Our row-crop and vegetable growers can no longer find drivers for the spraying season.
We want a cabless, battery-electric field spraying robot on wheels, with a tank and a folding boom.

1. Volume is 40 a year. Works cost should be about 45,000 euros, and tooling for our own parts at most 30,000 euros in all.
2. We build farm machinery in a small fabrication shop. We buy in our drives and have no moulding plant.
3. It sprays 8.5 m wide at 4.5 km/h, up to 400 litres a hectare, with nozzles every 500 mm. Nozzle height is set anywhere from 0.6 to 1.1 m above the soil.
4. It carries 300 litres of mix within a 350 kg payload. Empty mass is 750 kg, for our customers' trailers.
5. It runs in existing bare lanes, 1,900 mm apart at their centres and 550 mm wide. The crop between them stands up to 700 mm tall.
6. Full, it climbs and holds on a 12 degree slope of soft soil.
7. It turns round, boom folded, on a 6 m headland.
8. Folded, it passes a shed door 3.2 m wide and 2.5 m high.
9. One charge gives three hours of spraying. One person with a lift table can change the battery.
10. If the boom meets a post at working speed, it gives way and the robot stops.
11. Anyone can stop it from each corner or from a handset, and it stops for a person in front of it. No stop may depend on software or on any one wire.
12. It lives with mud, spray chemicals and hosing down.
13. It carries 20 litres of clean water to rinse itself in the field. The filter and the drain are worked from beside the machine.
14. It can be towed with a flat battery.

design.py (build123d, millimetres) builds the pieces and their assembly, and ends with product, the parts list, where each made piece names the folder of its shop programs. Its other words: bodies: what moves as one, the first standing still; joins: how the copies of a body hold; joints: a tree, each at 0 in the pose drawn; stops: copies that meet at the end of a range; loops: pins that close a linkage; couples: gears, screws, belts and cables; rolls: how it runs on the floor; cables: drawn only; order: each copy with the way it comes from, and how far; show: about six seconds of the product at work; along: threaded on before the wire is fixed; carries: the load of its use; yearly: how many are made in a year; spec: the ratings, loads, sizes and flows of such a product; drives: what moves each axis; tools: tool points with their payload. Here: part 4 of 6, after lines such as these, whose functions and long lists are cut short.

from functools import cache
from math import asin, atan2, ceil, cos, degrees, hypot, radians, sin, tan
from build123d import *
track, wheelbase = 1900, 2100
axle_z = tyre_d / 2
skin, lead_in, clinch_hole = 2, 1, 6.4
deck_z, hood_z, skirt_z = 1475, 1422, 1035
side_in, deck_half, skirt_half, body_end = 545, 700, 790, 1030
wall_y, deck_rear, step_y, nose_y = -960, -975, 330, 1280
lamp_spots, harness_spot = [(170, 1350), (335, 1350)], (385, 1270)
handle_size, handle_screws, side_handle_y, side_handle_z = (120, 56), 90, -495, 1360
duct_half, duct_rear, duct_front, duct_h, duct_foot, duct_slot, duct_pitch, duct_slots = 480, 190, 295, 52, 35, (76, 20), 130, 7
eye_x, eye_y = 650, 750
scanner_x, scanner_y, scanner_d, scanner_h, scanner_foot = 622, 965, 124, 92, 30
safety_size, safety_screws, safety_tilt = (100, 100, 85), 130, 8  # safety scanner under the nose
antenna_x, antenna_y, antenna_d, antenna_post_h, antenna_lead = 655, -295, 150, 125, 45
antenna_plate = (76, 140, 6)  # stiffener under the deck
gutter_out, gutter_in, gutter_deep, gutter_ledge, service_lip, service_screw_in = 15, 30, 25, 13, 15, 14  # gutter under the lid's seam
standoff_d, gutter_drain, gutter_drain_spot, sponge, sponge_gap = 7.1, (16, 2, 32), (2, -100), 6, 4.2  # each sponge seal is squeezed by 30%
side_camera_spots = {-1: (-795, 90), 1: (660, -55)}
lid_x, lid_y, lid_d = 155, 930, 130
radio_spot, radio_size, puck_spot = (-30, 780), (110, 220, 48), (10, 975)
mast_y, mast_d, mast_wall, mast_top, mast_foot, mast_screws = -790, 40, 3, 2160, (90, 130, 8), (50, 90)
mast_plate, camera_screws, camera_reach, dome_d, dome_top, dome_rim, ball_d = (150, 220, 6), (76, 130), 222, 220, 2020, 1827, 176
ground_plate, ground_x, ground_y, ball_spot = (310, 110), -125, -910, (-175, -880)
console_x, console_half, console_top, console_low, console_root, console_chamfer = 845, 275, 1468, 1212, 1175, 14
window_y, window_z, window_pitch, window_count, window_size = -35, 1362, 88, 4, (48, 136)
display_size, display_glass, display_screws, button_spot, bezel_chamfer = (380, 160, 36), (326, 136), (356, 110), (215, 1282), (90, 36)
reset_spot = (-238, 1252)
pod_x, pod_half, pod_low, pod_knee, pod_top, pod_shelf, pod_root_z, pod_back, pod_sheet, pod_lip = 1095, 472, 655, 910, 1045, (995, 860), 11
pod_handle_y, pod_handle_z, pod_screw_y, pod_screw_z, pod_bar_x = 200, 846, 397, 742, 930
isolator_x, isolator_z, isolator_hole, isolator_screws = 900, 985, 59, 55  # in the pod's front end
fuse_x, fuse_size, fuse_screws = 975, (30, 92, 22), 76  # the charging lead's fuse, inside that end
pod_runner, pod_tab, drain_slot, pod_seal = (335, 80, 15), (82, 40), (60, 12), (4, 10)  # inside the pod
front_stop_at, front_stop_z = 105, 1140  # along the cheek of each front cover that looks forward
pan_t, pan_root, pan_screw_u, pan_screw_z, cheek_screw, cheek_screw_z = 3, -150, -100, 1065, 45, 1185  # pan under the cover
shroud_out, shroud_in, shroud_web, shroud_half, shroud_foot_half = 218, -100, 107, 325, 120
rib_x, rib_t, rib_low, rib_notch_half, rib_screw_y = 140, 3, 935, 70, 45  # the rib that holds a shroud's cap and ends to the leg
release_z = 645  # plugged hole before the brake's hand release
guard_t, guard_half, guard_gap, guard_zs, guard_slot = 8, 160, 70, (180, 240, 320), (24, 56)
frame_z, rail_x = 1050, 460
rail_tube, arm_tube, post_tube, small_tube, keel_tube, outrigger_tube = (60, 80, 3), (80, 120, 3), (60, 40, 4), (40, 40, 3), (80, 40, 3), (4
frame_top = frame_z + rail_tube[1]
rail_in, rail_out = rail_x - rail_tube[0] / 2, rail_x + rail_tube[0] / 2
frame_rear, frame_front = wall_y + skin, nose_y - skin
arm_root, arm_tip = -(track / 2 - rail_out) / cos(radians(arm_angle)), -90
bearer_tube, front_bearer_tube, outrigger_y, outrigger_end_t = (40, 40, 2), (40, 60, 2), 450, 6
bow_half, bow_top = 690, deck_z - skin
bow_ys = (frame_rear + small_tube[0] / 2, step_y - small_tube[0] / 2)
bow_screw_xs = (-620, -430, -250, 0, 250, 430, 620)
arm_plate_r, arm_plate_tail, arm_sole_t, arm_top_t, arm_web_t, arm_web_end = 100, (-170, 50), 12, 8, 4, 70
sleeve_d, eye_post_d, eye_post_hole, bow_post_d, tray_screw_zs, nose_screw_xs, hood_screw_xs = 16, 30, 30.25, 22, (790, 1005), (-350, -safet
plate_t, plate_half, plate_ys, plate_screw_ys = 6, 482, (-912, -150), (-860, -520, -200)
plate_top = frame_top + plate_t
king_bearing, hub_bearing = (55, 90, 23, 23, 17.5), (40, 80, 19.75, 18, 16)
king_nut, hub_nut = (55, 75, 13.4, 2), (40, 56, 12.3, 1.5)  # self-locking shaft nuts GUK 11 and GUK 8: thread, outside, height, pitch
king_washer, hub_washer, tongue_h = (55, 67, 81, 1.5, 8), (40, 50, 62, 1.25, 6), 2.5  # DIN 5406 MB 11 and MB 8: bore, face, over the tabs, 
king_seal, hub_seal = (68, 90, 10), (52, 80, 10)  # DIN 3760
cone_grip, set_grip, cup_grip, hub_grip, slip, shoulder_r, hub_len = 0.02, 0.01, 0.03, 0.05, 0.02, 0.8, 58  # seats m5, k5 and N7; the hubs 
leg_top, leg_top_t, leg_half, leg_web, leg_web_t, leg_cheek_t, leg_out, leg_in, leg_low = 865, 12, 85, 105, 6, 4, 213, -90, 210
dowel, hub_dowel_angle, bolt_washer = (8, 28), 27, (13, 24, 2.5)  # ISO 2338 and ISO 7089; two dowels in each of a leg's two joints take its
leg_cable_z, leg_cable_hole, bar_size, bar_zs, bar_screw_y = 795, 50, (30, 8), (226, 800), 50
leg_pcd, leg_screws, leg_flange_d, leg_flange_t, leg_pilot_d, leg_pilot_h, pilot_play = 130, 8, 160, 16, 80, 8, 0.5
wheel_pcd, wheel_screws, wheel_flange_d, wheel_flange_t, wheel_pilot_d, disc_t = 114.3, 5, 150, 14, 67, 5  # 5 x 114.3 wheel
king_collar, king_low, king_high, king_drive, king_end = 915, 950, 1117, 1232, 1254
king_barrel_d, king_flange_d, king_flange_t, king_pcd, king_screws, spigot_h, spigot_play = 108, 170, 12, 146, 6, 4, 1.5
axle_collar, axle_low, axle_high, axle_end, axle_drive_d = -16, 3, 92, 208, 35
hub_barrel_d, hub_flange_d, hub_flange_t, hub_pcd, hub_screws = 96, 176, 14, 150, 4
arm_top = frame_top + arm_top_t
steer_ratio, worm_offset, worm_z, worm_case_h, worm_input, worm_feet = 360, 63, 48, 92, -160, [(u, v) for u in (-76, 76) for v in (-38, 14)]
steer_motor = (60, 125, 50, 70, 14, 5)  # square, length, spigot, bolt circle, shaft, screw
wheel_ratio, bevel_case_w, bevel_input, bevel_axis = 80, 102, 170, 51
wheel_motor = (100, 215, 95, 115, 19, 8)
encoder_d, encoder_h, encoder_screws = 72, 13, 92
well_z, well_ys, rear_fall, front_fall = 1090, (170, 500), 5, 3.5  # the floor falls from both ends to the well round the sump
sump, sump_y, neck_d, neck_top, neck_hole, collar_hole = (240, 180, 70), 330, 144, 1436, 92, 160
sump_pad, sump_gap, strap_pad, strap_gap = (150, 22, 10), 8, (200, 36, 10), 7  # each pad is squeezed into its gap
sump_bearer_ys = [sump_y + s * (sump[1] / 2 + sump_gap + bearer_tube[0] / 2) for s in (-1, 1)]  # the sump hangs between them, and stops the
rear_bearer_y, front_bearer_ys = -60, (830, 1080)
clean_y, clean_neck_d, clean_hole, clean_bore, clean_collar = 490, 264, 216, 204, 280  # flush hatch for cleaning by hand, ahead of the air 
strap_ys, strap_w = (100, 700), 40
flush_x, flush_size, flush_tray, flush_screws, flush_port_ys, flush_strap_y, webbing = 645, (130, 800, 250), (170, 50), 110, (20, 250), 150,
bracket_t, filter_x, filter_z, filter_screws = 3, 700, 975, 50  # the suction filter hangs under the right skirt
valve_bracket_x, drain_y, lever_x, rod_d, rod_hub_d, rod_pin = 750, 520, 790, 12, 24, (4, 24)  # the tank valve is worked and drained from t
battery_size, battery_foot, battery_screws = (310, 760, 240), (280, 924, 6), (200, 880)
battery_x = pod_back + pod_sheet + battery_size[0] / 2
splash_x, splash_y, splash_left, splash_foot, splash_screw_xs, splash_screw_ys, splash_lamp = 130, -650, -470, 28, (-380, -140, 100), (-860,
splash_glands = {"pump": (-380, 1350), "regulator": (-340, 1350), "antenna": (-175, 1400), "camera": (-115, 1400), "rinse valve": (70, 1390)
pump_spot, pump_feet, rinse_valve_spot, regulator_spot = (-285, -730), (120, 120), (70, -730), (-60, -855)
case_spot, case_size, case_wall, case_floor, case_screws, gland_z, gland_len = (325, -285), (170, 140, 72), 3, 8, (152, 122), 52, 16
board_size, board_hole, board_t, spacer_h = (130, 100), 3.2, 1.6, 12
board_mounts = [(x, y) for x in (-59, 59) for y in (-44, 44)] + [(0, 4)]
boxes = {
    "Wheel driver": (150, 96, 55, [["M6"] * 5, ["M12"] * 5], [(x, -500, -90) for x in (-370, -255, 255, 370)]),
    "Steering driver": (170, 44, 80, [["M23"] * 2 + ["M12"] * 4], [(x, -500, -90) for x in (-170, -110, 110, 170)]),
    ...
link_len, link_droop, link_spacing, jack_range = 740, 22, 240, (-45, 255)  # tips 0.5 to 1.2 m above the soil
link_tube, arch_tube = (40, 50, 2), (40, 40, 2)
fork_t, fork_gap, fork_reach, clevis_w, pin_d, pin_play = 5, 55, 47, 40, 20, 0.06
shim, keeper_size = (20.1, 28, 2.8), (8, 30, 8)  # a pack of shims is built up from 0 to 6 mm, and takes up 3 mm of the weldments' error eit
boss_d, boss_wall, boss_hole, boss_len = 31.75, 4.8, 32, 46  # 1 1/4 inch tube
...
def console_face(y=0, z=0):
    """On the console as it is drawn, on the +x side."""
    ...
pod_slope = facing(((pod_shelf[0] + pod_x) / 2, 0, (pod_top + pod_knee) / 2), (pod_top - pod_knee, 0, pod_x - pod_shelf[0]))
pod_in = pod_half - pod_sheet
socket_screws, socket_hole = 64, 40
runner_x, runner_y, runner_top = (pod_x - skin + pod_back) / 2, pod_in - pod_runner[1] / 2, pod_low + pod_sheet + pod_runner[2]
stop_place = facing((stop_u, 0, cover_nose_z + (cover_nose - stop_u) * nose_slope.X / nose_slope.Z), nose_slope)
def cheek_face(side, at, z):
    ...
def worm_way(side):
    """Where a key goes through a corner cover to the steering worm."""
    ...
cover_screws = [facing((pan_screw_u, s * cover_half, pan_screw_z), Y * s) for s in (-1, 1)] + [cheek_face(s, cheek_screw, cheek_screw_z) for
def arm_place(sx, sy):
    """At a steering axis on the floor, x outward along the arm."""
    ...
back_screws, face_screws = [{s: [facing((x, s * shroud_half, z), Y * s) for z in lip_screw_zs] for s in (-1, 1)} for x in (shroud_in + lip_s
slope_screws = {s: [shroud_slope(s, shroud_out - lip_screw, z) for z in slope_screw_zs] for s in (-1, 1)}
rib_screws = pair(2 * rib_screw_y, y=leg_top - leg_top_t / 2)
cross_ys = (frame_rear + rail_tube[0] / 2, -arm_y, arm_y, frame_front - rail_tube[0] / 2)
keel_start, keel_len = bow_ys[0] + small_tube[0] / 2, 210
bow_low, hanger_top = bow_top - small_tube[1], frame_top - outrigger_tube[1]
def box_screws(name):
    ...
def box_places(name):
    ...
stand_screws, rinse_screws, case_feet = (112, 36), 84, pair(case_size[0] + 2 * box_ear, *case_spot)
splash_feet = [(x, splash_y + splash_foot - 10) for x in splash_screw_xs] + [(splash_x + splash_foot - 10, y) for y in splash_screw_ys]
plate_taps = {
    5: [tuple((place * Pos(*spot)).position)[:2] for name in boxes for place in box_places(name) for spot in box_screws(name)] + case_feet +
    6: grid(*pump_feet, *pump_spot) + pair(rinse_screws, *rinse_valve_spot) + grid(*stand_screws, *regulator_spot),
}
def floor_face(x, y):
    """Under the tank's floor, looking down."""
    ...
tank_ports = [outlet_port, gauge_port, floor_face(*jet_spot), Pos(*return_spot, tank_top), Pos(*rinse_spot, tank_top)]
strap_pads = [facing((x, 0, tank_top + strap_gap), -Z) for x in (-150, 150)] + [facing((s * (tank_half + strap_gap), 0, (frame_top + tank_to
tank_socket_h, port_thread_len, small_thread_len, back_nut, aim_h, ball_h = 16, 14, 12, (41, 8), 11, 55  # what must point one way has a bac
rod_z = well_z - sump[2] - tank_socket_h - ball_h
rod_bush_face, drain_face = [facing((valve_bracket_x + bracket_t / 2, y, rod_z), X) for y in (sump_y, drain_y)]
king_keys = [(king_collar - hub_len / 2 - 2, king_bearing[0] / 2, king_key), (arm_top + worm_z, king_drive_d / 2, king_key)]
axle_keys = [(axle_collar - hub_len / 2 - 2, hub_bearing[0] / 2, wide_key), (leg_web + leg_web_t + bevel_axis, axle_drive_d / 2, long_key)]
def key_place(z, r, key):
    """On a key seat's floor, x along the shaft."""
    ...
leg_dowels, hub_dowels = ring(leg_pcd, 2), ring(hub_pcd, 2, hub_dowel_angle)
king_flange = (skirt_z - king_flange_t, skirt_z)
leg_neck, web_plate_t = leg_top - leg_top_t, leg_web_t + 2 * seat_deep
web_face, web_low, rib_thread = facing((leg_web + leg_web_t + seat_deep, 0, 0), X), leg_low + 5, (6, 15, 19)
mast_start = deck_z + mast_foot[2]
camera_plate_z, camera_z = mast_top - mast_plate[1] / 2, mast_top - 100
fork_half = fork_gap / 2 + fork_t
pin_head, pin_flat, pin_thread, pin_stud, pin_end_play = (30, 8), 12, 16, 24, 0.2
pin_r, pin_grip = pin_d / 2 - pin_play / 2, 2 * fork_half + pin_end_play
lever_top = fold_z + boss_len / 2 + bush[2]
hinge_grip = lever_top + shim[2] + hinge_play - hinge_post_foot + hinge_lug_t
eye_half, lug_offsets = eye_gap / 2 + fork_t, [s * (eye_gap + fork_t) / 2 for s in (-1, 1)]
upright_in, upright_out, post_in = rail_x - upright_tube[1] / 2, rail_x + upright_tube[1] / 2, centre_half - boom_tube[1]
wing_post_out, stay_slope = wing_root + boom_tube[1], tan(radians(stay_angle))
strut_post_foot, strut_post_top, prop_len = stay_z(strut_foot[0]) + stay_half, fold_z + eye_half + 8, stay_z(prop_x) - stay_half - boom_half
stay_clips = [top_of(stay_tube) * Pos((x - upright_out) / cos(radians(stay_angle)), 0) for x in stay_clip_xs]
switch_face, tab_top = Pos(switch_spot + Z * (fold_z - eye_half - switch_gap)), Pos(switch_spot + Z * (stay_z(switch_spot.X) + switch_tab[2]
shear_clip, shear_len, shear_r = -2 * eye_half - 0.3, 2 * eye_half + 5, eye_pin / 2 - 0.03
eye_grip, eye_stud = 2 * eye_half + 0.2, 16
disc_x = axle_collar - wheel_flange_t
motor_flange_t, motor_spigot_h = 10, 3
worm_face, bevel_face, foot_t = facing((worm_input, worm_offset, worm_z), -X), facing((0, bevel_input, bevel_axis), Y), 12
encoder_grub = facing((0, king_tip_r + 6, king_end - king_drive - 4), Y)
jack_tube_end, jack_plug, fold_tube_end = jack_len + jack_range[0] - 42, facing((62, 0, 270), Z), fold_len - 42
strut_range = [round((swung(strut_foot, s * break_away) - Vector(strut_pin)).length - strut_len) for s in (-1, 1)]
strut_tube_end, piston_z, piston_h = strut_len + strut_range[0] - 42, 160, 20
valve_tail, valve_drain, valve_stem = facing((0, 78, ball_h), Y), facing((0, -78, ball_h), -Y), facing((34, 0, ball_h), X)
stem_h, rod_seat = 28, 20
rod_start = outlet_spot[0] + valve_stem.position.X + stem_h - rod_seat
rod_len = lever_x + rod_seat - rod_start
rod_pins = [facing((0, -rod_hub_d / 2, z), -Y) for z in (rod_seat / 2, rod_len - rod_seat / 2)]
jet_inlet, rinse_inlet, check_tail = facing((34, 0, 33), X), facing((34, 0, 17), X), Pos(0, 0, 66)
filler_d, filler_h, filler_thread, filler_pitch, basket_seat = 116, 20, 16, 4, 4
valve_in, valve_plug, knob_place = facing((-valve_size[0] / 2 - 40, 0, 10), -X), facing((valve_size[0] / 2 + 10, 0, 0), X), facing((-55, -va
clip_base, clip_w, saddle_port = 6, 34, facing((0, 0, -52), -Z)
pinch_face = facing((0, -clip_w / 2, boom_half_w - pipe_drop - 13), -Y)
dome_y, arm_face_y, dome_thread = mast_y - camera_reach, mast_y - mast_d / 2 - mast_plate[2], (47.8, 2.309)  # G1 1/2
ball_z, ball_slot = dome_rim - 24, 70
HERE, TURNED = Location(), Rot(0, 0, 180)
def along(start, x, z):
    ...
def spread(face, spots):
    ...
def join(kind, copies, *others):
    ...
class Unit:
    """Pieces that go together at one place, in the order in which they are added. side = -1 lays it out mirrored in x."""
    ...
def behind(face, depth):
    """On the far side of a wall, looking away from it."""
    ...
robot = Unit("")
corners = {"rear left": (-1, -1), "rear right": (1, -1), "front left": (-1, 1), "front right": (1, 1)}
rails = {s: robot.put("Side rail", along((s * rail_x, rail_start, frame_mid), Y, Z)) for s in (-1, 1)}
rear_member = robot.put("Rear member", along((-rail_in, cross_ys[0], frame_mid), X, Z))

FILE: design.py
cross_members = robot.put("Cross member", *[along((-rail_in, y, frame_mid), X, Z) for y in cross_ys[1:3]])
front_member = robot.put("Front member", along((rail_in, cross_ys[3], frame_mid), -X, Z))


def bearer_place(y, section):
    """Square under the tank's floor."""
    return floor_face(-rail_in, y) * Pos(0, 0, section[1] / 2)


bearers = robot.put("Tank bearer", *[bearer_place(y, bearer_tube) for y in (*sump_bearer_ys, rear_bearer_y)])
front_bearers = robot.put("Front bearer", *[bearer_place(y, front_bearer_tube) for y in front_bearer_ys])
join("weld", [rear_member, *cross_members, front_member, *bearers, *front_bearers], *rails.values())
join("weld", robot.put("Jack cheek", *[Pos(x, 0) * Rot(0, 0, 90) for x in lug_offsets], way=-Z), rear_member, cross_members[0])
for name, (sx, sy) in corners.items():
    arm = robot.aside(name + " arm", arm_place(sx, sy))
    arm_box = arm.put("Arm tube", along((arm_root, 0, frame_mid), X, Y * sx * sy))
    sole = arm.put("Arm sole", behind(Pos(0, 0, frame_z), 0), way=-Z)
    webs = arm.put("Arm web", *[Pos(arm_tip, s * (arm_tube[1] - arm_web_t) / 2, frame_z) for s in (-1, 1)])
    top = arm.put("Arm top", Pos(0, 0, frame_top))
    join("weld", [sole, top], arm_box, *webs)
    join("weld", webs, arm_box)
    robot.fit(arm, X * sx)
    join("weld", arm_box, rails[sx])
    eye_post = robot.put("Eye post", Pos(sx * eye_x, sy * eye_y, bow_top))
    join("weld", eye_post, arm_box)
    join("weld", robot.put("Eye brace", arm_place(sx, sy)), eye_post, arm_box)
outriggers, hangers, flank_screws = {}, {}, {-1: [], 1: []}
for s, y in grid(2, 2 * outrigger_y):
    outrigger = outriggers[s, y] = robot.put("Outrigger", along((s * rail_out, y, frame_mid), X * s, Z))
    flank_screws[s].append(Rot(0, 0, 90 - 90 * s) * side_face(s * y, frame_mid))
    join("weld", outrigger, rails[s], robot.drive("Outrigger end", flank_screws[s][-1] * Pos(0, 0, -skin)))
    if s < 0:
        hangers[y] = robot.put("Hanger", along((small_tube[1] / 2 - pod_back, y, hanger_top), -Z, -X), way=-Z)
        join("weld", hangers[y], outrigger)
filter_place = Pos(filter_x, outrigger_tube[0] / 2 - outrigger_y + bracket_t, filter_z)
join("weld", robot.put("Filter bracket", filter_place * Pos(0, -bracket_t / 2), way=Y), outriggers[1, -outrigger_y])
valve_bracket = robot.put("Valve bracket", Pos(valve_bracket_x, 0) * Rot(0, 0, 90), way=-Z)
join("weld", valve_bracket, outriggers[1, outrigger_y])
lift_posts = robot.put("Lift post", *[along((s * rail_x, frame_rear + post_tube[1] / 2, frame_z), Z, -Y) for s in (-1, 1)], way=-Y)
bow_posts = robot.put("Bow post", *[Pos(s * rail_x, bow_ys[1], bow_low) for s in (-1, 1)])
for lift_post, bow_post, rail in zip(lift_posts, bow_posts, rails.values()):
    join("weld", [lift_post, bow_post], rail)
for s, lift_post in zip((-1, 1), lift_posts):
    join("weld", robot.drive("Post sleeve", *[facing((s * rail_x, frame_rear + post_tube[1] / 2, z), -Y) for z in rail_bolt_zs], travel=60), lift_post)
join("weld", lift_posts, rear_member)
bow_mid = bow_top - small_tube[1] / 2
wall_post = robot.put("Wall post", along((splash_x + skin / 2, bow_ys[0], frame_top), Z, X))
rear_bow = robot.put("Rear bow", along((-bow_half, bow_ys[0], bow_mid), X, Z))
keel = robot.put("Keel", along((0, keel_start, bow_mid), Y, Z))
join("weld", [*lift_posts, keel], rear_bow)
join("weld", wall_post, rear_member, rear_bow)


def set_nuts(holder, *faces, d=6):
    join("crimp", robot.drive(f"Rivet nut M{d}", *faces), holder)


for s, rail in rails.items():
    set_nuts(rail, *[Pos(s * rail_x, y, frame_top) for y in (*plate_screw_ys, *strap_ys)])
for y, hanger in hangers.items():
    set_nuts(hanger, *[facing((-pod_back, y, z), -X) for z in tray_screw_zs], d=8)
    set_nuts(outriggers[1, y], *spread(Pos(flush_x, y, frame_top), pair(flush_screws)))
for holder, level in ((rear_member, frame_mid), (rear_bow, bow_mid)):
    set_nuts(holder, *[facing((x, frame_rear, z), -Y) for x, z in wall_screw_spots if z == level])
set_nuts(front_member, *[facing((x, frame_front, frame_mid), Y) for x in nose_screw_xs])
set_nuts(rear_bow, *[Pos(x, bow_ys[0], bow_top) for x in bow_screw_xs])
set_nuts(keel, *spread(Pos(0, mast_y, bow_top), grid(*mast_screws)))


# ---- Steering heads and legs. Each preload nut is set to a running torque, and a tab of its washer is bent up to lock it.
def bearing_pair(unit, size, bearing, seal, housing, low, high, shaft, washer, moving):
    """Housing, two taper rollers back to back, lip seal, shaft, tab washer and preload nut."""
    case = unit.put(housing)
    cup, cone = unit.together([(f"Cup {size}", Pos(0, 0, low), None), (f"Cone {size}", Pos(0, 0, low), moving)], -Z, 60)
    lip = unit.put(f"Seal {seal[0]}", Pos(0, 0, low - seal[2] - 3), way=-Z, travel=40)
    far_cup, far_cone = unit.together([(f"Cup {size}", behind(Pos(0, 0, high), 0), None), (f"Cone {size}", behind(Pos(0, 0, high), 0), moving)], Z, 70)
    join("press", [cup, lip, far_cup], case)
    spindle_copy = unit.put(shaft, way=-Z, travel=350, body=moving)
    join("press", [cone, far_cone], spindle_copy)
    unit.put(f"Tab washer {bearing[0]}", Pos(0, 0, high), travel=160, body=moving)
    unit.put(f"Bearing nut M{bearing[0]}", Pos(0, 0, high + washer[3]), travel=160, body=moving)
    return spindle_copy


def keys(unit, seats, body):
    for z, r, key in seats:
        unit.drive("Key {}x{}x{}".format(*key), key_place(z, r, key), body=body)


def on_washers(unit, screw, faces, travel):
    """Screws whose heads bear on hard washers, and those on bare steel."""
    unit.drive("Washer M12", *faces, travel=travel)
    unit.drive(screw, *[face * Pos(0, 0, bolt_washer[2]) for face in faces], travel=travel)


def gear_motor(unit, kind, motor, face, parts, moving, rotor):
    """Reducer and servo motor, built aside."""
    drive = unit.aside(kind.lower() + " drive")
    case, output, worm = drive.together([(parts[0], HERE, None), (parts[1], HERE, moving), (parts[2], HERE, rotor)])
    stator, shaft = drive.together([(f"{kind} motor", face, None), (f"{kind} rotor", face, rotor)], Plane(face).z_dir, 60)
    drive.drive(f"Screw M{motor[5]}x20", *spread(face * Pos(0, 0, motor_flange_t), ring(motor[3], 4, 45)))
    return drive, (stator, shaft), [worm, output]


joints, drives, couples, loops, stops, tyres, legs = [], [], [], [], [], [], {}


def hinge(name, on, moves, at, axis, span=None, kind="hinge", **more):
    joints.append({"name": name, "type": kind, "on": on, "moves": moves, "at": [round(v, 3) for v in at], "axis": [round(v, 6) for v in axis]} | ({"range": list(span)} if span else {}) | more)

for name, (sx, sy) in corners.items():
    leg_body, wheel_body, steer_rotor, wheel_rotor = f"{name} leg", f"{name} wheel", f"{name} steering rotor", f"{name} wheel rotor"
    leg_place = Pos(sx * track / 2, sy * wheelbase / 2) * Rot(0, 0, 90 - 90 * sx)
    head = Unit(name + " head", arm_place(sx, sy))
    head.steps = robot.steps
    pan = head.aside("pan")
    pan_sheet = pan.put("Arm pan")
    join("press", [pan.drive("Clinch nut M5", behind(screw, skin + pan_t)) for screw in cover_screws], pan_sheet)
    head.fit(pan, -Z, 220)
    cartridge = head.aside("bearings")
    kingpin = bearing_pair(cartridge, 32011, king_bearing, king_seal, "Steering housing", king_low, king_high, "Kingpin", king_washer, leg_body)
    keys(cartridge, king_keys, leg_body)
    head.fit(cartridge, -Z, 260)
    head.drive("Screw M10x30", *spread(behind(Pos(0, 0, king_flange[0]), 0), ring(king_pcd, king_screws, 30)))
    join("press", head.put("Leg flange", Pos(0, 0, leg_top), way=-Z, travel=90, body=leg_body), kingpin)  # warmed to 150 C and shrunk on
    head.drive(f"Shaft nut M{king_nut[0]}", behind(Pos(0, 0, king_collar), hub_len), body=leg_body)
    drive, motor, gears = gear_motor(head.aside("", Pos(0, 0, arm_top)), "Steering", steer_motor, worm_face, ("Steering reducer", "Worm wheel", "Worm"), leg_body, steer_rotor)
    head.fit(drive, Z, 130)
    head.drive("Screw M8x20", *spread(Pos(0, 0, arm_top + foot_t), worm_feet))
    encoder_place = Pos(0, 0, arm_top + worm_case_h)
    head.together([("Encoder", encoder_place, None), ("Encoder hub", encoder_place * Pos(0, 0, 2), leg_body)], Z, 40)
    head.drive("Set screw M4x6", Pos(0, 0, king_drive) * encoder_grub, body=leg_body)
    head.drive("Screw M4x10", *spread(encoder_place * Pos(0, 0, 3), pair(encoder_screws)))
    worm_axis = Plane(Pos(0, 0, arm_top) * worm_face)
    hinge(f"{name} steering", "frame", leg_body, head.point((0, 0, king_low)), Z, (-90, 90))
    hinge(steer_rotor, "frame", steer_rotor, head.point(worm_axis.origin), head.way(worm_axis.z_dir))
    couples.append({"follows": steer_rotor, "drive": f"{name} steering", "ratio": steer_ratio, "between": gears, "unit": True})
    drives.append({"joint": f"{name} steering", "by": motor, "rated": 200, "peak": 400, "speed": 50})  # 1.27 N m x 360 x 0.45; the worm locks itself

    leg = legs[name] = Unit(name + " leg", leg_place, leg_body)
    web = leg.put("Leg web")
    cheeks = [leg.put("Leg cheek", Pos(0, s * (leg_half + leg_cheek_t / 2)), way=Y * s) for s in (-1, 1)]
    top = leg.put("Leg top", Pos(0, 0, leg_top))
    join("weld", top, web)
    join("weld", [web, top, *leg.put("Shroud bar", *[facing((shroud_out - skin, 0, z), X) for z in bar_zs], way=X)], *cheeks)
    join("snap", leg.drive("Leg grommet", web_face * Pos(0, leg_cable_z)), web)
    axle_place = facing((0, 0, axle_z), X)
    hub = leg.aside("hub", axle_place)
    axle = bearing_pair(hub, 30208, hub_bearing, hub_seal, "Hub housing", axle_low, axle_high, "Axle", hub_washer, wheel_body)
    keys(hub, axle_keys, wheel_body)
    join("press", hub.put("Wheel hub", Pos(0, 0, disc_x), way=-Z, travel=90, body=wheel_body), axle)  # shrunk on likewise
    hub.drive(f"Shaft nut M{hub_nut[0]}", behind(Pos(0, 0, axle_collar), hub_len), body=wheel_body)
    leg.fit(hub, -X, 300)
    reducer_place = axle_place * Pos(0, 0, leg_web + leg_web_t)
    drive, motor, gears = gear_motor(leg.aside("", reducer_place), "Wheel", wheel_motor, bevel_face, ("Wheel reducer", "Crown wheel", "Pinion"), wheel_body, wheel_rotor)
    leg.fit(drive, X, 120)
    join("press", leg.drive("Dowel 8x28", *spread(reducer_place * Pos(0, 0, foot_t - dowel[1]), hub_dowels), travel=100), web)
    on_washers(leg, "Screw M12x35", spread(reducer_place * Pos(0, 0, foot_t), ring(hub_pcd, hub_screws, 45)), 100)
    head.fit(leg, -Z, 200)
    leg.steps = robot.steps
    join("press", leg.drive("Dowel 8x28", *spread(Pos(0, 0, leg_neck), leg_dowels), way=-1, travel=320), top)
    on_washers(leg, "Screw M12x30", spread(behind(Pos(0, 0, leg_neck), 0), ring(leg_pcd, leg_screws, 22.5)), 320)
    shroud, front, back = leg.aside("shroud"), leg.aside("shroud face"), leg.aside("shroud back")
    shroud_cap = shroud.put("Shroud cap")
    shroud_ends = [shroud.put("Shroud end", way=Y), shroud.put("Shroud end mirrored", way=-Y)]
    join("weld", shroud_ends, shroud_cap)
    join("weld", shroud.put("Shroud rib", way=X), shroud_cap, *shroud_ends)
    leg.fit(shroud, X, 340)
    leg.drive("Screw M6x16", *spread(facing((rib_x + rib_t, 0, 0), X), rib_screws), travel=100)
    face_sheet, lip_screws = front.put("Shroud"), [*face_screws.values(), *slope_screws.values()]
    for screws in lip_screws:
        join("press", front.drive("Clinch nut M5", *[behind(screw, 2 * skin) for screw in screws]), face_sheet)
    join("snap", front.drive("Release plug", facing((shroud_out, 0, release_z), X)), face_sheet)
    leg.fit(front, X, 80)
    for screws in lip_screws:
        leg.drive("Button screw M5x10", *screws)
    leg.drive("Button screw M6x12", *spread(facing((shroud_out, 0, bar_zs[1]), X), pair(2 * bar_screw_y)))
    leg.put("Leg guard", way=X)
    leg.drive("Screw M6x16", *spread(facing((shroud_out + guard_t, 0, bar_zs[0]), X), pair(2 * bar_screw_y)))
    back_sheet = back.put("Shroud back")
    for screws in back_screws.values():
        join("press", back.drive("Clinch nut M5", *[behind(screw, 2 * skin) for screw in screws]), back_sheet)
    leg.fit(back, -X, 80)
    for screws in back_screws.values():
        leg.drive("Button screw M5x10", *screws)
    wheel = Unit(name, leg_place * axle_place, wheel_body)
    wheel.steps = robot.steps
    tyre, _ = wheel.together([("Tyre", Rot(0, 0, -90), None), ("Rim", HERE, None)], -Z, 200)
    wheel.drive("Wheel bolt M12x20", *spread(behind(Pos(0, 0, disc_x), disc_t), ring(wheel_pcd, wheel_screws, 36)), travel=120)
    tyres.append([wheel_body, tyre])
    hinge(wheel_body, leg_body, wheel_body, leg.point((axle_high / 2, 0, axle_z)), X)
    hinge(wheel_rotor, leg_body, wheel_rotor, leg.point((reducer_place * bevel_face).position), Z)
    couples.append({"follows": wheel_rotor, "drive": wheel_body, "ratio": wheel_ratio * sx, "between": gears, "unit": True})
    drives.append({"joint": wheel_body, "by": motor, "rated": 345, "peak": 450, "speed": 245, "brake": True})  # 4.8 N m x 80 x 0.9; 5 km/h; the brake holds 5 N m x 80

# ---- Equipment plate
bay = robot.aside("equipment", Pos(0, 0, plate_top))
bay.put("Equipment plate")
on_plate = Pos(0, 0, -plate_top)
for name in boxes:
    bay.put(name, *[on_plate * place for place in box_places(name)])
bay.drive("Screw M5x8", *[on_plate * place * Pos(*spot, 3) for name in boxes for place in box_places(name) for spot in box_screws(name)])
case_place = Pos(*case_spot)
board_place = case_place * Pos(0, 0, case_floor + spacer_h)
bay.put("Board case", case_place)
bay.drive("Screw M5x8", *spread(Pos(0, 0, 3), case_feet), travel=100)
bay.drive("Spacer", *spread(case_place * Pos(0, 0, case_floor), board_mounts), travel=90)
bay.put("Switching board", board_place)
bay.drive("Screw M3x6", *spread(board_place * Pos(0, 0, board_t), board_mounts), travel=90)
bay.put("Case lid", case_place * Pos(0, 0, case_size[2]))
bay.drive("Screw M4x10", *spread(case_place * Pos(0, 0, case_size[2] + case_wall), grid(*case_screws)))
for piece, spot in (("Pump", pump_spot), ("Rinse valve", rinse_valve_spot), ("Regulator", regulator_spot)):
    bay.put(piece, Pos(*spot))
bay.drive("Screw M6x12", *spread(Pos(0, 0, 6), plate_taps[6]), travel=220)
robot.fit(bay)
robot.steps[-1] = {"put": ["@equipment"], "path": [[0, 0, 60], [0, 240, 0], [0, 0, 400]]}
robot.drive("Screw M6x20", *[Pos(s * rail_x, y, plate_top) for s in (-1, 1) for y in plate_screw_ys])
splash, splash_face = robot.aside("splash wall"), facing((0, splash_y, 0), -Y)
splash_sheets = [splash.put("Splash wall"), splash.put("Splash side", way=-Y)]
join("weld", *splash_sheets)
join("glue", splash.put("Wall seal", travel=340), *splash_sheets)
splash.panel_device("Green lamp", splash_face * Pos(*splash_lamp))
for lead_of, spot in splash_glands.items():
    join("snap", splash.drive("Pump grommet" if lead_of == "pump" else "Deck grommet", splash_face * Pos(*spot)), splash_sheets[0])
robot.fit(splash, Z, 380)
join("glue", splash_sheets, "Equipment plate-1")  # polyurethane sealant
robot.drive("Screw M5x8", *spread(Pos(0, 0, plate_top + skin), splash_feet))

# ---- Tanks
for s, bearer in zip((-1, 1), bearers):
    join("glue", robot.drive("Sump pad", facing((0, sump_y + s * (sump[1] / 2 + sump_gap), well_z - 24), Y * -s)), bearer)
tank = robot.aside("tank")
shell = tank.put("Tank")
fillers = spread(Pos(0, 0, neck_top), pair(2 * lid_x, y=lid_y))
sockets = [tank.drive("Tank socket", port) for port in tank_ports]
necks, hatch_place = tank.drive("Filler neck", *fillers), Pos(0, clean_y, neck_top)
join("weld", [*sockets, *necks, tank.drive("Hatch ring", hatch_place)], shell)  # spin welded; the hatch's ring with hot air
tank.drive("Hatch lid", hatch_place)
join("rests", tank.drive("Basket", fillers[0] * Pos(0, 0, basket_seat), travel=220), necks[0])
for filler, piece in zip(fillers, ("Filler lid", "Vent lid")):
    tank.drive(piece, filler)
robot.fit(tank, Z, 500)
outlet_place, gauge_place, jet_place, return_place, rinse_place = [port * Pos(0, 0, tank_socket_h) for port in tank_ports]
for name, place, parts in (("tank valve", outlet_place, [("Tank valve", HERE, None), ("Valve stem", valve_stem, None)]), ("agitator", jet_place, [("Agitator", HERE, None)])):
    aimed = robot.aside(name, place)
    aimed.together(parts)
    aimed.drive("Back nut", HERE, way=-1, travel=80)
    robot.fit(aimed, Plane(place).z_dir, 80)
robot.drive("Level sensor", gauge_place)
robot.drive("Tank fitting", return_place)
robot.drive("Rinse nozzle", rinse_place, travel=130)
for inlet, out in ((jet_place * jet_inlet, -300), (rinse_place * rinse_inlet, 200)):
    robot.steps.append({"put": [robot.place("Check valve", inlet)], "path": [[small_thread_len + 6, 0, 0], [0, 0, out]]})
join("snap", robot.drive("Rod grommet", rod_bush_face), valve_bracket)
rod_place = facing((rod_start, sump_y, rod_z), X, Y)
rod = robot.drive("Valve rod", rod_place, travel=rod_len)
robot.drive("Valve lever", rod_place * Pos(0, 0, rod_len - rod_seat))
join("press", robot.drive("Pin 4x24", *[rod_place * pin * Pos(0, 0, -rod_pin[1]) for pin in rod_pins]), rod)
robot.drive("Drain coupling", drain_face, travel=70)
robot.drive("Back nut", behind(drain_face, bracket_t), travel=70)
robot.put("Suction filter", filter_place, way=Y)
robot.drive("Screw M8x16", *spread(filter_place * facing((0, -bracket_t, 0), -Y), pair(filter_screws)))
for name, y in zip(("rear", "front"), strap_ys):
    strap = robot.aside(name + " strap", Pos(0, y))
    band = strap.put("Tank strap")
    join("glue", [strap.drive("Strap pad", pad) for pad in strap_pads], band)
    robot.fit(strap, Z, 300)
robot.drive("Screw M6x16", *[Pos(s * rail_x, y, frame_top + skin) for s in (-1, 1) for y in strap_ys])
flush_place = Pos(flush_x, 0, frame_top + skin)
flush_tray_copy = robot.put("Flush tray", flush_place)
robot.drive("Screw M6x16", *spread(flush_place, grid(flush_screws, 2 * outrigger_y)))
flush_tank = robot.put("Flush tank", flush_place, travel=300)
for y in (-flush_strap_y, flush_strap_y):
    webbing_copy = robot.place("Flush strap", flush_place * Pos(0, y))
    robot.steps.append({"put": [webbing_copy], "in_place": "tied"})
    join("tie", webbing_copy, flush_tank, flush_tray_copy)
front_bow = robot.put("Front bow", along((-bow_half, bow_ys[1], bow_mid), X, Z))
set_nuts(front_bow, *[Pos(x, bow_ys[1], bow_top) for x in bow_screw_xs])
set_nuts(front_bow, *[facing((x, step_y, hood_screw_z), Y) for x in hood_screw_xs])
robot.drive("Screw M10x20", *[Pos(s * rail_x, bow_ys[1], bow_low + small_tube[2]) for s in (-1, 1)], travel=70)

# ---- Rear wall, hood, flanks, deck
wall_face = facing((0, wall_y, 0), -Y)
wall = robot.aside("rear wall")
wall.put("Rear wall")
for lamp, spot in zip(("White lamp", "Green lamp"), lamp_spots):
    wall.panel_device(lamp, wall_face * Pos(*spot))
join("snap", wall.drive("Grommet", wall_face * Pos(*harness_spot)), "Rear wall-1")
robot.fit(wall, -Y, 400)
robot.drive("Button screw M6x16", *spread(wall_face, wall_screw_spots))


def keeper(unit, holder, face):
    """Beside the flat of a pin's head; face: where the head lies, its x toward the flat."""
    join("weld", unit.drive("Pin keeper", face * Pos(pin_flat + 0.3 + keeper_size[0] / 2, 0)), holder)


rail_pins = {s: [facing((s * rail_x, pivot_y, z), X * -s, Y) for z in (pivot_z, pivot_z - link_spacing)] for s in (-1, 1)}
for s, name in ((-1, "left"), (1, "right")):
    rail = robot.aside(name + " lift rail")
    channel = rail.put("Lift rail", wall_face * Pos(s * rail_x, 0))
    for axis in rail_pins[s]:
        keeper(rail, channel, axis * Pos(0, 0, fork_half))
    robot.fit(rail, -Y)
rail_bolts = [wall_face * Pos(s * rail_x, z, fork_t) for s in (-1, 1) for z in rail_bolt_zs]
robot.drive("Bolt M10x60", *rail_bolts, travel=90)
robot.drive("Lock nut M10", *[behind(bolt, fork_t + skin + post_tube[1]) for bolt in rail_bolts], travel=20)

hood = robot.aside("hood")
hood_sheet = hood.put("Hood")
join("snap", hood.drive("Neck collar", *spread(Pos(0, 0, hood_z), pair(2 * lid_x, y=lid_y))), hood_sheet)
join("snap", hood.drive("Hatch collar", Pos(0, clean_y, hood_z)), hood_sheet)
radio_place = Pos(*radio_spot, hood_z)
hood.put("Radio", radio_place)
hood.drive("Button screw M4x8", *spread(behind(radio_place * Rot(0, 0, 90), skin), pair(radio_screws)))
hood.put("Radio antenna", Pos(*puck_spot, hood_z))
hood.drive("Button screw M6x12", behind(Pos(*puck_spot, hood_z), skin))
robot.fit(hood, Z, 450)
robot.drive("Button screw M6x16", *[facing((x, nose_y, frame_mid), Y) for x in nose_screw_xs[::3]], *[facing((x, step_y + skin, hood_screw_z), Y) for x in hood_screw_xs])
safety_place = Pos(0, nose_y, frame_mid)
robot.put("Safety scanner", safety_place, way=Y)
robot.drive("Screw M6x20", *spread(safety_place * facing((0, 4, 0), Y), pair(safety_screws)), travel=140)


def handle(unit, face):
    unit.drive("Handle", face)
    unit.drive("Button screw M4x8", *spread(behind(face, skin), pair(handle_screws)))


for s, piece in ((1, "Side panel right"), (-1, "Side panel left")):
    flank = robot.aside(piece.lower())
    panel, mirrored = flank.put(piece), Unit("", side=s)
    mirrored.steps, turn = flank.steps, HERE if s > 0 else TURNED
    join("weld", [flank.put("End cap", turn * Pos(0, -body_end), way=-Y * s), flank.put("End cap mirrored", turn * Pos(0, body_end), way=Y * s)], panel)
    if s < 0:
        console = flank.put("Console", TURNED, way=-X)
        join("weld", console, panel)
        join("weld", [flank.put("Console end", TURNED * Pos(0, k * (console_half - skin / 2)), way=-Y * k) for k in (-1, 1)], console, panel)
        display_place = TURNED * console_face(window_y, window_z)
        flank.panel_device("Side camera", Pos(*side_camera_spots[s], console_top) * TURNED)
        flank.put("Display", display_place * Pos(0, 0, -skin), way=(1, 0, -0.1), travel=200)
        flank.put("Bezel", TURNED, way=-X)
        flank.drive("Button screw M4x12", *spread(display_place * Pos(0, 0, skin), grid(*display_screws)))
        for button, spot in (("Power button", button_spot), ("Reset button", reset_spot)):
            flank.panel_device(button, TURNED * console_face(*spot) * Pos(0, 0, skin), 2 * skin)
    else:
        flank.panel_device("Side camera", deck_face(*side_camera_spots[s]))
    handle(mirrored, side_face(side_handle_y, side_handle_z))
    scanner_place = deck_face(scanner_x, scanner_y)
    mirrored.together([("Scanner base", scanner_place, None), ("Scanner head", scanner_place * Pos(0, 0, scanner_foot), None)])
    mirrored.drive("Button screw M6x12", *spread(behind(scanner_place, skin), pair(sensor_screws)))
    mirrored.put("Antenna post", deck_face(antenna_x, antenna_y))
    join("snap", mirrored.drive("Deck grommet", deck_face(antenna_x, antenna_y + antenna_lead)), panel)
    flank.put("Antenna plate", deck_face(s * antenna_x, antenna_y, deck_z - skin), way=-Z, travel=40)
    mirrored.drive("Screw M10x20", behind(deck_face(antenna_x, antenna_y), skin + antenna_plate[2]))
    mirrored.put("Antenna", deck_face(antenna_x, antenna_y, deck_z + antenna_post_h))
    robot.fit(flank, Z, 500)
    robot.drive("Button screw M6x12", *flank_screws[s])
robot.drive("Eye bolt", *[deck_face(sx * eye_x, sy * eye_y) * Rot(0, 0, -27) for sx, sy in corners.values()])
robot.drive("Button screw M6x16", *[deck_face(s * bow_screw_xs[-1], y) for s in (-1, 1) for y in bow_ys])

deck = robot.aside("deck")
deck_sheet = deck.put("Deck")
gutters = {}
for piece, spots in gutter_screws.items():
    for place in gutter_places[piece]:
        channel = deck.aside(f"gutter {len(gutters) + 1}", place)
        sheet = channel.put(piece)
        join("press", channel.drive("Standoff M5x25", *spread(Pos(0, 0, -gutter_deep), spots), way=-1), sheet)
        if piece == "Side gutter":
            join("weld", channel.put("Gutter drain", gutter_floor * Pos(*gutter_drain_spot, -gutter_drain[2]), way=-Z), sheet)
            join("weld", sheet, "Deck rib-1", "Deck rib-2")
        deck.fit(channel, -Z)
        gutters[sheet] = place
join("weld", [*gutters], deck_sheet)
join("glue", deck.put("Lid seal", deck_face(0, service_y, bow_top - sponge_gap)), *gutters)
join("snap", deck.drive("Deck grommet", *spread(deck_face(), deck_cable_spots)), deck_sheet)
duct = deck.put("Air duct", Rot(0, 0, 90))
join("snap", deck.drive("Slot grommet", *[facing((k * duct_pitch, duct_rear, duct_slot_z), -Y) for k in duct_cable_slots]), duct)
duct_bolts = [deck_face(x, duct_rear - duct_foot / 2, deck_z + skin) for x in duct_screw_xs]
deck.drive("Button screw M6x12", *duct_bolts)
deck.drive("Lock nut M6", *[behind(bolt, 2 * skin) for bolt in duct_bolts])
deck.put("Ground plate")
deck.panel_device("Ball antenna", deck_face(*ball_spot, deck_z + skin), 2 * skin)
robot.fit(deck)
robot.drive("Button screw M6x16", *[deck_face(x, y, deck_z + skin * (y > 0 or x in bow_screw_xs[2:4])) for x in bow_screw_xs[1:-1] for y in bow_ys])
robot.put("Service lid")
robot.drive("Button screw M5x10", *spread(deck_face(), service_screws))

mast = robot.aside("mast")
camera_face = facing((0, arm_face_y, camera_z), -Y)
mast_foot_copy, mast_tube = mast.put("Mast foot", deck_face(0, mast_y)), mast.put("Mast tube", Pos(0, mast_y, mast_start))
join("weld", [mast_foot_copy, mast.put("Camera plate", facing((0, mast_y - mast_d / 2, camera_plate_z), -Y), way=-Y)], mast_tube)
join("press", mast.drive("Mast plug", Pos(0, mast_y, mast_top)), mast_tube)
robot.fit(mast)
robot.drive("Screw M6x25", *spread(Pos(0, mast_y, mast_start), grid(*mast_screws)))
robot.put("Camera arm", Pos(0, dome_y), way=-Y)
robot.drive("Screw M6x16", *spread(camera_face * Pos(0, 0, 8), grid(*camera_screws)))
dome, turret, camera = robot.together([("Dome", Pos(0, dome_y), None), ("Turret", Pos(0, dome_y), "camera turret"), ("Camera head", Pos(0, dome_y, ball_z), "camera")], -Z, 40)
hinge("camera pan", "frame", "camera turret", (0, dome_y, dome_rim + 30), Z, (-175, 175))
hinge("camera tilt", "camera turret", "camera", (0, dome_y, ball_z), X, (-70, 20))
drives += [{"joint": "camera pan", "by": [dome, turret], "rated": 0.5, "peak": 0.8, "speed": 80}, {"joint": "camera tilt", "by": [turret, camera], "rated": 0.5, "peak": 0.8, "speed": 80}]

# ---- Corner covers and battery pod
for name, (sx, sy) in corners.items():
    cover, hand = robot.aside(name + " cover", arm_place(sx, sy)), " mirrored" * (sx * sy > 0)
    skirt_sheet = cover.put(("Corner skirt" if sy < 0 else "Front skirt") + hand)
    join("weld", skirt_sheet, cover.put("Corner roof" + hand))
    join("snap", cover.drive("Release plug", worm_way(1)), skirt_sheet)
    cover.panel_device("Stop button" if sy < 0 else "Blanking plug", stop_place)
    if sy > 0:
        cover.panel_device("Stop button", cheek_face(sx, front_stop_at, front_stop_z))
    robot.fit(cover, Z, 350)
    cover.steps = robot.steps
    for screw in cover_screws:
        cover.drive("Button screw M5x10", screw)

pod = Unit("pod", TURNED)
pod.steps = robot.steps
tray = pod.aside("tray")
tray_sheet = tray.put("Pod tray")
ends = [tray.put(piece, Pos(0, s * (pod_half - pod_sheet / 2)), way=Y * s) for s, piece in ((-1, "Pod front end"), (1, "Pod end"))]
join("weld", [tray_sheet, tray.put("Pod bar", Pos(pod_bar_x, 0, pod_top - skin) * Rot(0, 0, 90))], *ends)
pod_screws = spread(facing((pod_x, 0, pod_screw_z), X), pair(2 * pod_screw_y))
for s, end, screw in zip((-1, 1), ends, pod_screws):
    join("weld", tray.put("Pod runner", along((runner_x, s * runner_y, runner_top - pod_runner[2] / 2), X, Z * s), travel=60), tray_sheet, end)
    tab = tray.put("Pod tab", screw * Pos(0, 0, -skin) * Rot(0, 0, 90 - 90 * s), way=X)
    join("weld", tab, end)
    join("press", tray.drive("Clinch nut M5", behind(screw, skin + pod_sheet)), tab)
pod.fit(tray, X, 450)
pod.drive("Screw M8x20", *spread(facing((pod_back + pod_sheet, 0, 0), X), [(y, z) for y in (-outrigger_y, outrigger_y) for z in tray_screw_zs]), travel=400)
isolator_place = facing((isolator_x, -pod_half, isolator_z), -Y)
pod.drive("Isolator", isolator_place, travel=90)
pod.drive("Button screw M4x8", *spread(behind(isolator_place, pod_sheet), grid(isolator_screws, isolator_screws)))
fuse_place = facing((fuse_x, -pod_in, isolator_z), Y)
pod.drive("Charge fuse", fuse_place)
pod.drive("Button screw M4x8", *spread(behind(fuse_place * Rot(0, 0, 90), pod_sheet), pair(fuse_screws)))
battery_place = Pos(battery_x, 0, runner_top)
pod.put("Battery", battery_place, way=X, travel=400)
pod.drive("Screw M8x20", *spread(battery_place * Pos(0, 0, battery_foot[2]), grid(*battery_screws)))
lid = pod.aside("cover")
lid_sheet = lid.put("Pod cover")
join("glue", lid.put("Pod seal", way=-X, travel=40), lid_sheet)
for y in (-pod_handle_y, pod_handle_y):
    handle(lid, facing((pod_x, y, pod_handle_z), X))
lid.drive("Charge socket", pod_slope)
lid.drive("Button screw M4x8", *spread(behind(pod_slope, skin), pair(socket_screws)))
pod.fit(lid, X, 400)
pod.drive("Button screw M5x10", *pod_screws)
pod.drive("Button screw M5x10", *[Pos(pod_bar_x, s * pod_screw_y, pod_top) for s in (-1, 1)])

# ---- Lift: a parallelogram, pushed up under the spine of its arches
link_way, link_up = Vector(0, -cos(radians(link_droop)), -sin(radians(link_droop))), Vector(0, -sin(radians(link_droop)), cos(radians(link_droop)))


def bushed(unit, holder, axis):
    """A boss, welded into its holder and reamed."""
    boss = unit.drive("Boss", axis, travel=60)
    join("weld", boss, holder)
    return boss, axis


def bushes(unit, bosses, ends=2):
    for boss, axis in bosses:
        for end in (axis * Pos(0, 0, boss_len / 2), behind(axis, boss_len / 2))[:ends]:
            join("press", unit.drive("Bush", end, travel=30), boss)


def pivot(unit, axis, body):
    """Shims and pin of a lift joint; the axis's x points into the fork."""
    unit.put("Shim", axis * Pos(0, 0, -fork_gap / 2), behind(axis, -fork_gap / 2), way=-Plane(axis).x_dir, travel=45, body=body)
    unit.drive("Pivot pin", axis * Pos(0, 0, fork_half), travel=pin_grip + pin_stud + 2, body=body)
    unit.drive("Lock nut M16", behind(axis, pin_grip - fork_half), travel=26, body=body)


def eye_bolt(unit, axis, body):
    unit.drive("Shoulder screw", axis * Pos(0, 0, eye_half), travel=60, body=body)
    unit.drive("Lock nut M10", behind(axis, eye_grip - eye_half), travel=20, body=body)


def link(unit, x, z):
    start = Vector(x, pivot_y, z)
    copy = unit.put("Link", along(start - link_way * link_tail, link_way, link_up))
    return copy, [bushed(unit, copy, facing(start + link_way * at, X)) for at in (0, link_len)]


def on_link(x, at, up):
    return Vector(x, pivot_y, pivot_z) + link_way * at + link_up * up


lift = robot.aside("lift frame", body="lift")
crowns = [lift.put("Arch crown", along(on_link(-arch_half, at, arch_h), X, link_up), way=link_up) for at in arch_at]
lift.steps.pop()
spine = lift.put("Spine", along(on_link(0, arch_at[0] + arch_tube[0] / 2, arch_h), link_way, link_up), way=link_way)
lift.step([crowns[1]], link_way, 150)
join("weld", crowns, spine)
join("weld", lift.put("Eye lug", *[along(on_link(x, lug_at, lug_h_up), link_up, X) for x in lug_offsets], way=-link_up), spine)
lift_bosses = []
for s in (-1, 1):
    slope = X * s * cos(radians(arch_angle)) - link_up * sin(radians(arch_angle))
    arch_legs = lift.put("Arch leg", *[along(on_link(s * arch_half, at, arch_h), slope, link_up * cos(radians(arch_angle)) + X * s * sin(radians(arch_angle))) for at in arch_at], way=X * s)
    upper, bosses = link(lift, s * rail_x, pivot_z)
    lift.steps[-3]["from"] = [s, 0, 0]
    lift_bosses += bosses
    for leg_copy, crown in zip(arch_legs, crowns):
        join("weld", leg_copy, crown, upper)
bushes(lift, lift_bosses)
robot.fit(lift, -Y, 200)
for s, name in ((-1, "left"), (1, "right")):
    lower = robot.aside(name + " lower link", body=name + " lower link")
    bushes(lower, link(lower, s * rail_x, pivot_z - link_spacing)[1])
    robot.fit(lower, -Y, 200)
    for axis in rail_pins[s]:
        pivot(robot, axis, "frame")
    hinge(name + " lower link", "frame", name + " lower link", (s * rail_x, pivot_y, pivot_z - link_spacing), -X)
    loops.append({"between": [name + " lower link", "carrier"], "at": [s * rail_x, carrier_y, carrier_z - link_spacing], "axis": [1, 0, 0]})
jack_start, jack_end = Vector(0, *jack_foot), Vector(0, *jack_top)
jack_way = (jack_end - jack_start).normalized()
jack_place = along(jack_start, X.cross(jack_way), jack_way)
jack = robot.together([("Lift actuator", jack_place, "lift actuator"), ("Lift rod", jack_place, "lift rod")], (0, -1, -0.42), 300)
eye_bolt(robot, facing(jack_start, -X), "frame")
eye_bolt(robot, facing(jack_end, -X), "lift")
hinge("lift links", "frame", "lift", (rail_x, pivot_y, pivot_z), -X)
hinge("carrier", "lift", "carrier", (rail_x, carrier_y, carrier_z), X)
hinge("lift actuator", "frame", "lift actuator", jack_start, X)
hinge("boom lift", "lift actuator", "lift rod", jack_start + jack_way * (jack_tube_end - 40), jack_way, jack_range, "slide")
loops.append({"between": ["lift rod", "lift"], "at": list(jack_end), "axis": [1, 0, 0]})
drives.append({"joint": "boom lift", "by": jack, "rated": 4000, "peak": 6000, "speed": 25, "brake": True})  # what holds it is its self-locking screw, not a brake

# ---- Carrier and wings
boom_place = Pos(0, boom_y, boom_z)
stay_way, stay_up = Vector(cos(radians(stay_angle)), 0, -sin(radians(stay_angle))), Vector(sin(radians(stay_angle)), 0, cos(radians(stay_angle)))
rear_face = -boom_half_w


def spray_line(unit, pipe, xs, clips, nozzles, inlet, inlet_turn):
    """Clips on the boom, and in them a pipe with its nozzles, inlet and caps."""
    held = unit.put("Pipe clip", *[Pos(x, 0, -boom_half_w) for x in clips], way=-Z)
    unit.drive("Tapping screw 4.8x13", *[behind(Pos(x, 0, -boom_half_w), clip_base) for x in clips], travel=60)
    line = unit.aside("spray line", Pos(0, 0, -pipe_drop))
    copy = line.put(pipe)
    for x in sorted([*nozzles, inlet], reverse=True):  # the saddles open and close round the pipe; here they slide on
        join("clamp", line.put(*(("Hose saddle", Pos(x, 0) * inlet_turn) if x == inlet else ("Nozzle", Pos(x, 0))), way=-X, travel=x - xs[0] + 30), copy)
    for x, way in zip(xs, (-X, X)):
        join("press", line.drive("Pipe cap", facing((x, 0, 0), way)), copy)  # a grab ring holds it and an O-ring seals it
    unit.fit(line, -Z, 80)
    pinches = [Pos(x, 0, -boom_half_w) * pinch_face for x in clips]
    unit.drive("Screw M5x45", *pinches, travel=60)
    unit.drive("Lock nut M5", *[behind(face, clip_w) for face in pinches])
    join("clamp", held, copy)


carrier = robot.aside("carrier", boom_place, "carrier")
centre = carrier.put("Centre boom", Pos(-post_in, 0))
carrier_pins = [facing((rail_x, boom_half_w + fork_reach, carrier_drop - z), X, -Y) for z in (0, link_spacing)]
hinge_pin_face = facing((hinge_x, 0, hinge_post_foot - hinge_lug_t), -Z, -X)
inner_stay_place = along((upright_out, 0, stay_start_z), stay_way, stay_up)
halves, inner_stays, uprights = {}, {}, []

for s in (-1, 1):
    half = halves[s] = Unit("carrier", boom_place, "carrier", s)
    half.steps = carrier.steps
    upright = half.put("Upright", along((rail_x, 0, boom_half_w), Z, X))
    post = half.put("Hinge post", along((centre_half - boom_half_w, 0, hinge_post_foot), Z, X), way=X)
    join("weld", [upright, post], centre)
    stay = inner_stays[s] = half.put("Inner stay", inner_stay_place)
    join("weld", stay, upright, post)
    join("weld", half.put("Gusset", Pos(upright_in, 0, boom_half_w) * TURNED, way=-Y), upright, centre)
    join("weld", half.put("Post gusset", Pos(0, rear_face - gusset_t / 2), way=-Y), post, stay, centre)
    for axis in carrier_pins:
        clevis = half.put("Clevis", facing(axis.position - Y * fork_reach, Y), way=Y)
        join("weld", clevis, upright)
        keeper(half, clevis, axis * Pos(0, 0, fork_half))
    hinge_lugs = half.put("Hinge lug", Pos(hinge_x, 0, hinge_post_foot - hinge_lug_t), Pos(hinge_x, 0, hinge_post_top), way=X)
    join("weld", hinge_lugs, post)
    keeper(half, hinge_lugs[0], hinge_pin_face)
    fold_plate = half.put("Fold plate", Pos(0, rear_face - fork_t / 2), way=-Y)
    join("weld", fold_plate, stay, *half.put("Eye lug", *[along((*fold_foot, fold_z + z), Y, Z) for z in lug_offsets], way=-Y))
    uprights.append(upright)
top_bar = carrier.put("Top bar", Pos(-upright_in, 0, top_bar_z))
join("weld", uprights, top_bar)
for half, upright in zip(halves.values(), uprights):
    join("press", half.drive("Upright plug", Pos(rail_x, 0, upright_top) * Rot(0, 0, 90)), upright)
    join("snap", half.drive("Cable clip", *[inner_stay_place * clip for clip in stay_clips]), inner_stays[half.side])
valve_nuts = [Pos(x, 0, top_bar_z + boom_half_w) for x in valve_bolt_xs]
join("crimp", carrier.drive("Rivet nut M6", *valve_nuts), top_bar)
carrier.put("Valve plate", Pos(valve_x, 0) * Rot(0, 0, -90), way=Y)
carrier.drive("Button screw M6x16", *[nut * Pos(0, 0, gusset_t) for nut in valve_nuts])
valve_place = Pos(valve_x, boom_half_w - valve_size[1] / 2, valve_z)
carrier.together([("Valve block", valve_place, None), ("Valve knob", valve_place * knob_place, None)], -Y)
carrier.drive("Screw M6x12", *spread(facing((valve_x, boom_half_w + gusset_t, valve_z), Y), pair(valve_screws)))
spray_line(carrier, "Centre pipe", (-centre_pipe_half, centre_pipe_half), centre_clips, centre_nozzles, centre_inlet_x, Rot(90, 0, 0))
robot.fit(carrier, -Y, 200)
fold_stroke = (swung(fold_pin, 90) - Vector(fold_foot)).length - fold_len  # for a quarter turn forward


def level_link(start, end):
    """Place of an actuator or strut that lies level at the fold lever, its z from start to end."""
    way = (Vector(end) - Vector(start)).normalized()
    return along((*start, fold_z), way.cross(Z), way)


fold_place, strut_place = level_link(fold_foot, fold_pin), level_link(strut_pin, strut_foot)
# The actuator turns the fold lever, and the lever takes the wing with it through the gas strut. Open or folded, a wing that is pushed gives way
# against the strut. After 5 degrees its switch stops the robot, within 0.44 m, which the strut's stroke covers from 0.6 m outside the hinge to the tip.
# If the strut bottoms all the same, the shear pin parts at 3.7 kN, which is 2.5 kN in the actuator with the wing open and 2.9 kN with it folded.
# The controller raises the boom before it folds the wings, so that they lie clear of the steered legs.
for s, name in ((-1, "left"), (1, "right")):
    half, wing_body, lever_body = halves[s], name + " wing", name + " fold lever"
    half.steps = robot.steps
    for axis in carrier_pins:
        pivot(half, axis, "carrier")
    wing = Unit(wing_body, boom_place, wing_body, s)
    spar = wing.put("Wing boom", Pos(wing_root, 0))
    bosses = [bushed(wing, spar, facing((hinge_x, 0, 0), -Z))]
    post = wing.put("Wing post", along((hinge_x, 0, boom_half_w), Z, X))
    spacer = wing.put("Stay spacer", along((prop_x, 0, boom_half_w), Z, X))
    stay = wing.put("Wing stay", along((wing_post_out, 0, stay_z(wing_post_out)), stay_way, stay_up))
    join("weld", [post, spacer, stay], spar)
    join("weld", stay, post, spacer)
    join("weld", wing.put("Wing gusset", Pos(0, rear_face - gusset_t / 2), way=-Y), post, stay, spar)
    cap = wing.put("Wing cap", Pos(hinge_x, 0, wing_post_top))
    join("weld", cap, post)
    bosses.append(bushed(wing, cap, Pos(hinge_x, 0, wing_post_top + fork_t + boss_proud - boss_len / 2)))
    strut_post = wing.put("Strut post", along((strut_foot[0], 0, strut_post_foot), Z, X))
    join("weld", strut_post, stay, *wing.put("Eye lug", *[along((*strut_foot, fold_z + z), Y, Z) for z in lug_offsets], way=-Y))
    join("weld", wing.put("Strut gusset", Pos(0, rear_face - gusset_t / 2), way=-Y), strut_post, stay)
    join("weld", wing.put("Switch tab", tab_top, way=Y), stay)
    bushes(wing, bosses, ends=1)
    switch = wing.aside("switch")
    switch.put("Wing switch", switch_face)
    switch.drive("Switch nut", tab_top, travel=60)
    wing.fit(switch, Z, 40)
    wing.drive("Switch nut", behind(tab_top, switch_tab[2]))
    join("press", wing.drive("Post plug", Pos(strut_foot[0], 0, strut_post_top)), strut_post)
    join("press", wing.drive("Tip plug", facing((boom_tip, 0, 0), X)), spar)
    spray_line(wing, "Wing pipe", wing_pipe_xs, wing_clips, wing_nozzles, wing_inlet_x, HERE)
    half.fit(wing, X, 100)
    half.put("Shim", Pos(hinge_x, 0, hinge_post_foot), Pos(hinge_x, 0, hinge_post_top - hinge_play - shim[2]), way=-Y, travel=45)
    lever, lever_axis = half.aside(lever_body, body=lever_body), Pos(hinge_x, 0, fold_z)
    boss = lever.put("Boss", lever_axis)
    for z in lug_offsets:
        join("weld", lever.put("Fold lever", Pos(0, 0, fold_z + z) * Rot(-90, 0, 0), way=Z * z, travel=30), boss)
    bushes(lever, [(boss, lever_axis)])
    half.fit(lever, Z, 80)
    half.drive("Hinge pin", hinge_pin_face, travel=hinge_grip + pin_stud + 2)
    half.drive("Shim", Pos(hinge_x, 0, lever_top))
    half.drive("Hinge washer", behind(hinge_pin_face, hinge_grip))
    half.drive("Lock nut M12", behind(hinge_pin_face, hinge_grip + hinge_washer[2]))
    actuator = half.together([("Fold actuator", fold_place, name + " fold actuator"), ("Fold rod", fold_place, name + " fold rod")], -Y, 120)
    strut = half.together([("Gas strut", strut_place, name + " strut"), ("Strut rod", strut_place, name + " strut rod")], -Y, 120)
    for spot, body in ((fold_foot, "carrier"), (fold_pin, lever_body), (strut_pin, lever_body)):
        eye_bolt(half, Pos(*spot, fold_z), body)
    shear_place = Pos(*strut_foot, fold_z + eye_half)
    shear_pin = half.drive("Shear pin", shear_place, travel=60, body=wing_body)
    join("snap", half.put("E-clip 9", shear_place * Pos(0, 0, shear_clip - e_clip[2]) * Rot(0, 0, 90), way=-Y, travel=25, body=wing_body), shear_pin)
    hinge(wing_body, "carrier", wing_body, half.point((hinge_x, 0, 0)), Z * s)
    hinge(lever_body, "carrier", lever_body, half.point(lever_axis.position), Z * s)
    hinge(name + " fold actuator", "carrier", name + " fold actuator", half.point(fold_place.position), Z)
    hinge(name + " fold", name + " fold actuator", name + " fold rod", half.point((fold_place * Pos(0, 0, fold_tube_end - 20)).position), half.world(Plane(fold_place).z_dir), (0, round(fold_stroke)), "slide")
    hinge(name + " strut", lever_body, name + " strut", half.point(strut_place.position), Z)
    hinge(name + " break-away", name + " strut", name + " strut rod", half.point((strut_place * Pos(0, 0, strut_tube_end - 20)).position), half.world(Plane(strut_place).z_dir), strut_range, "slide", holds_by=strut)
    stops += [{"joint": name + " break-away", "at": at, "between": strut} for at in strut_range]
    loops += [{"between": pair_of, "at": list(half.point((*spot, fold_z))), "axis": [0, 0, 1]} for pair_of, spot in (([name + " fold rod", lever_body], fold_pin), ([name + " strut rod", wing_body], strut_foot))]
    drives.append({"joint": name + " fold", "by": actuator, "rated": 2000, "peak": 3000, "speed": 10, "brake": True})  # what holds it is its self-locking screw, not a brake
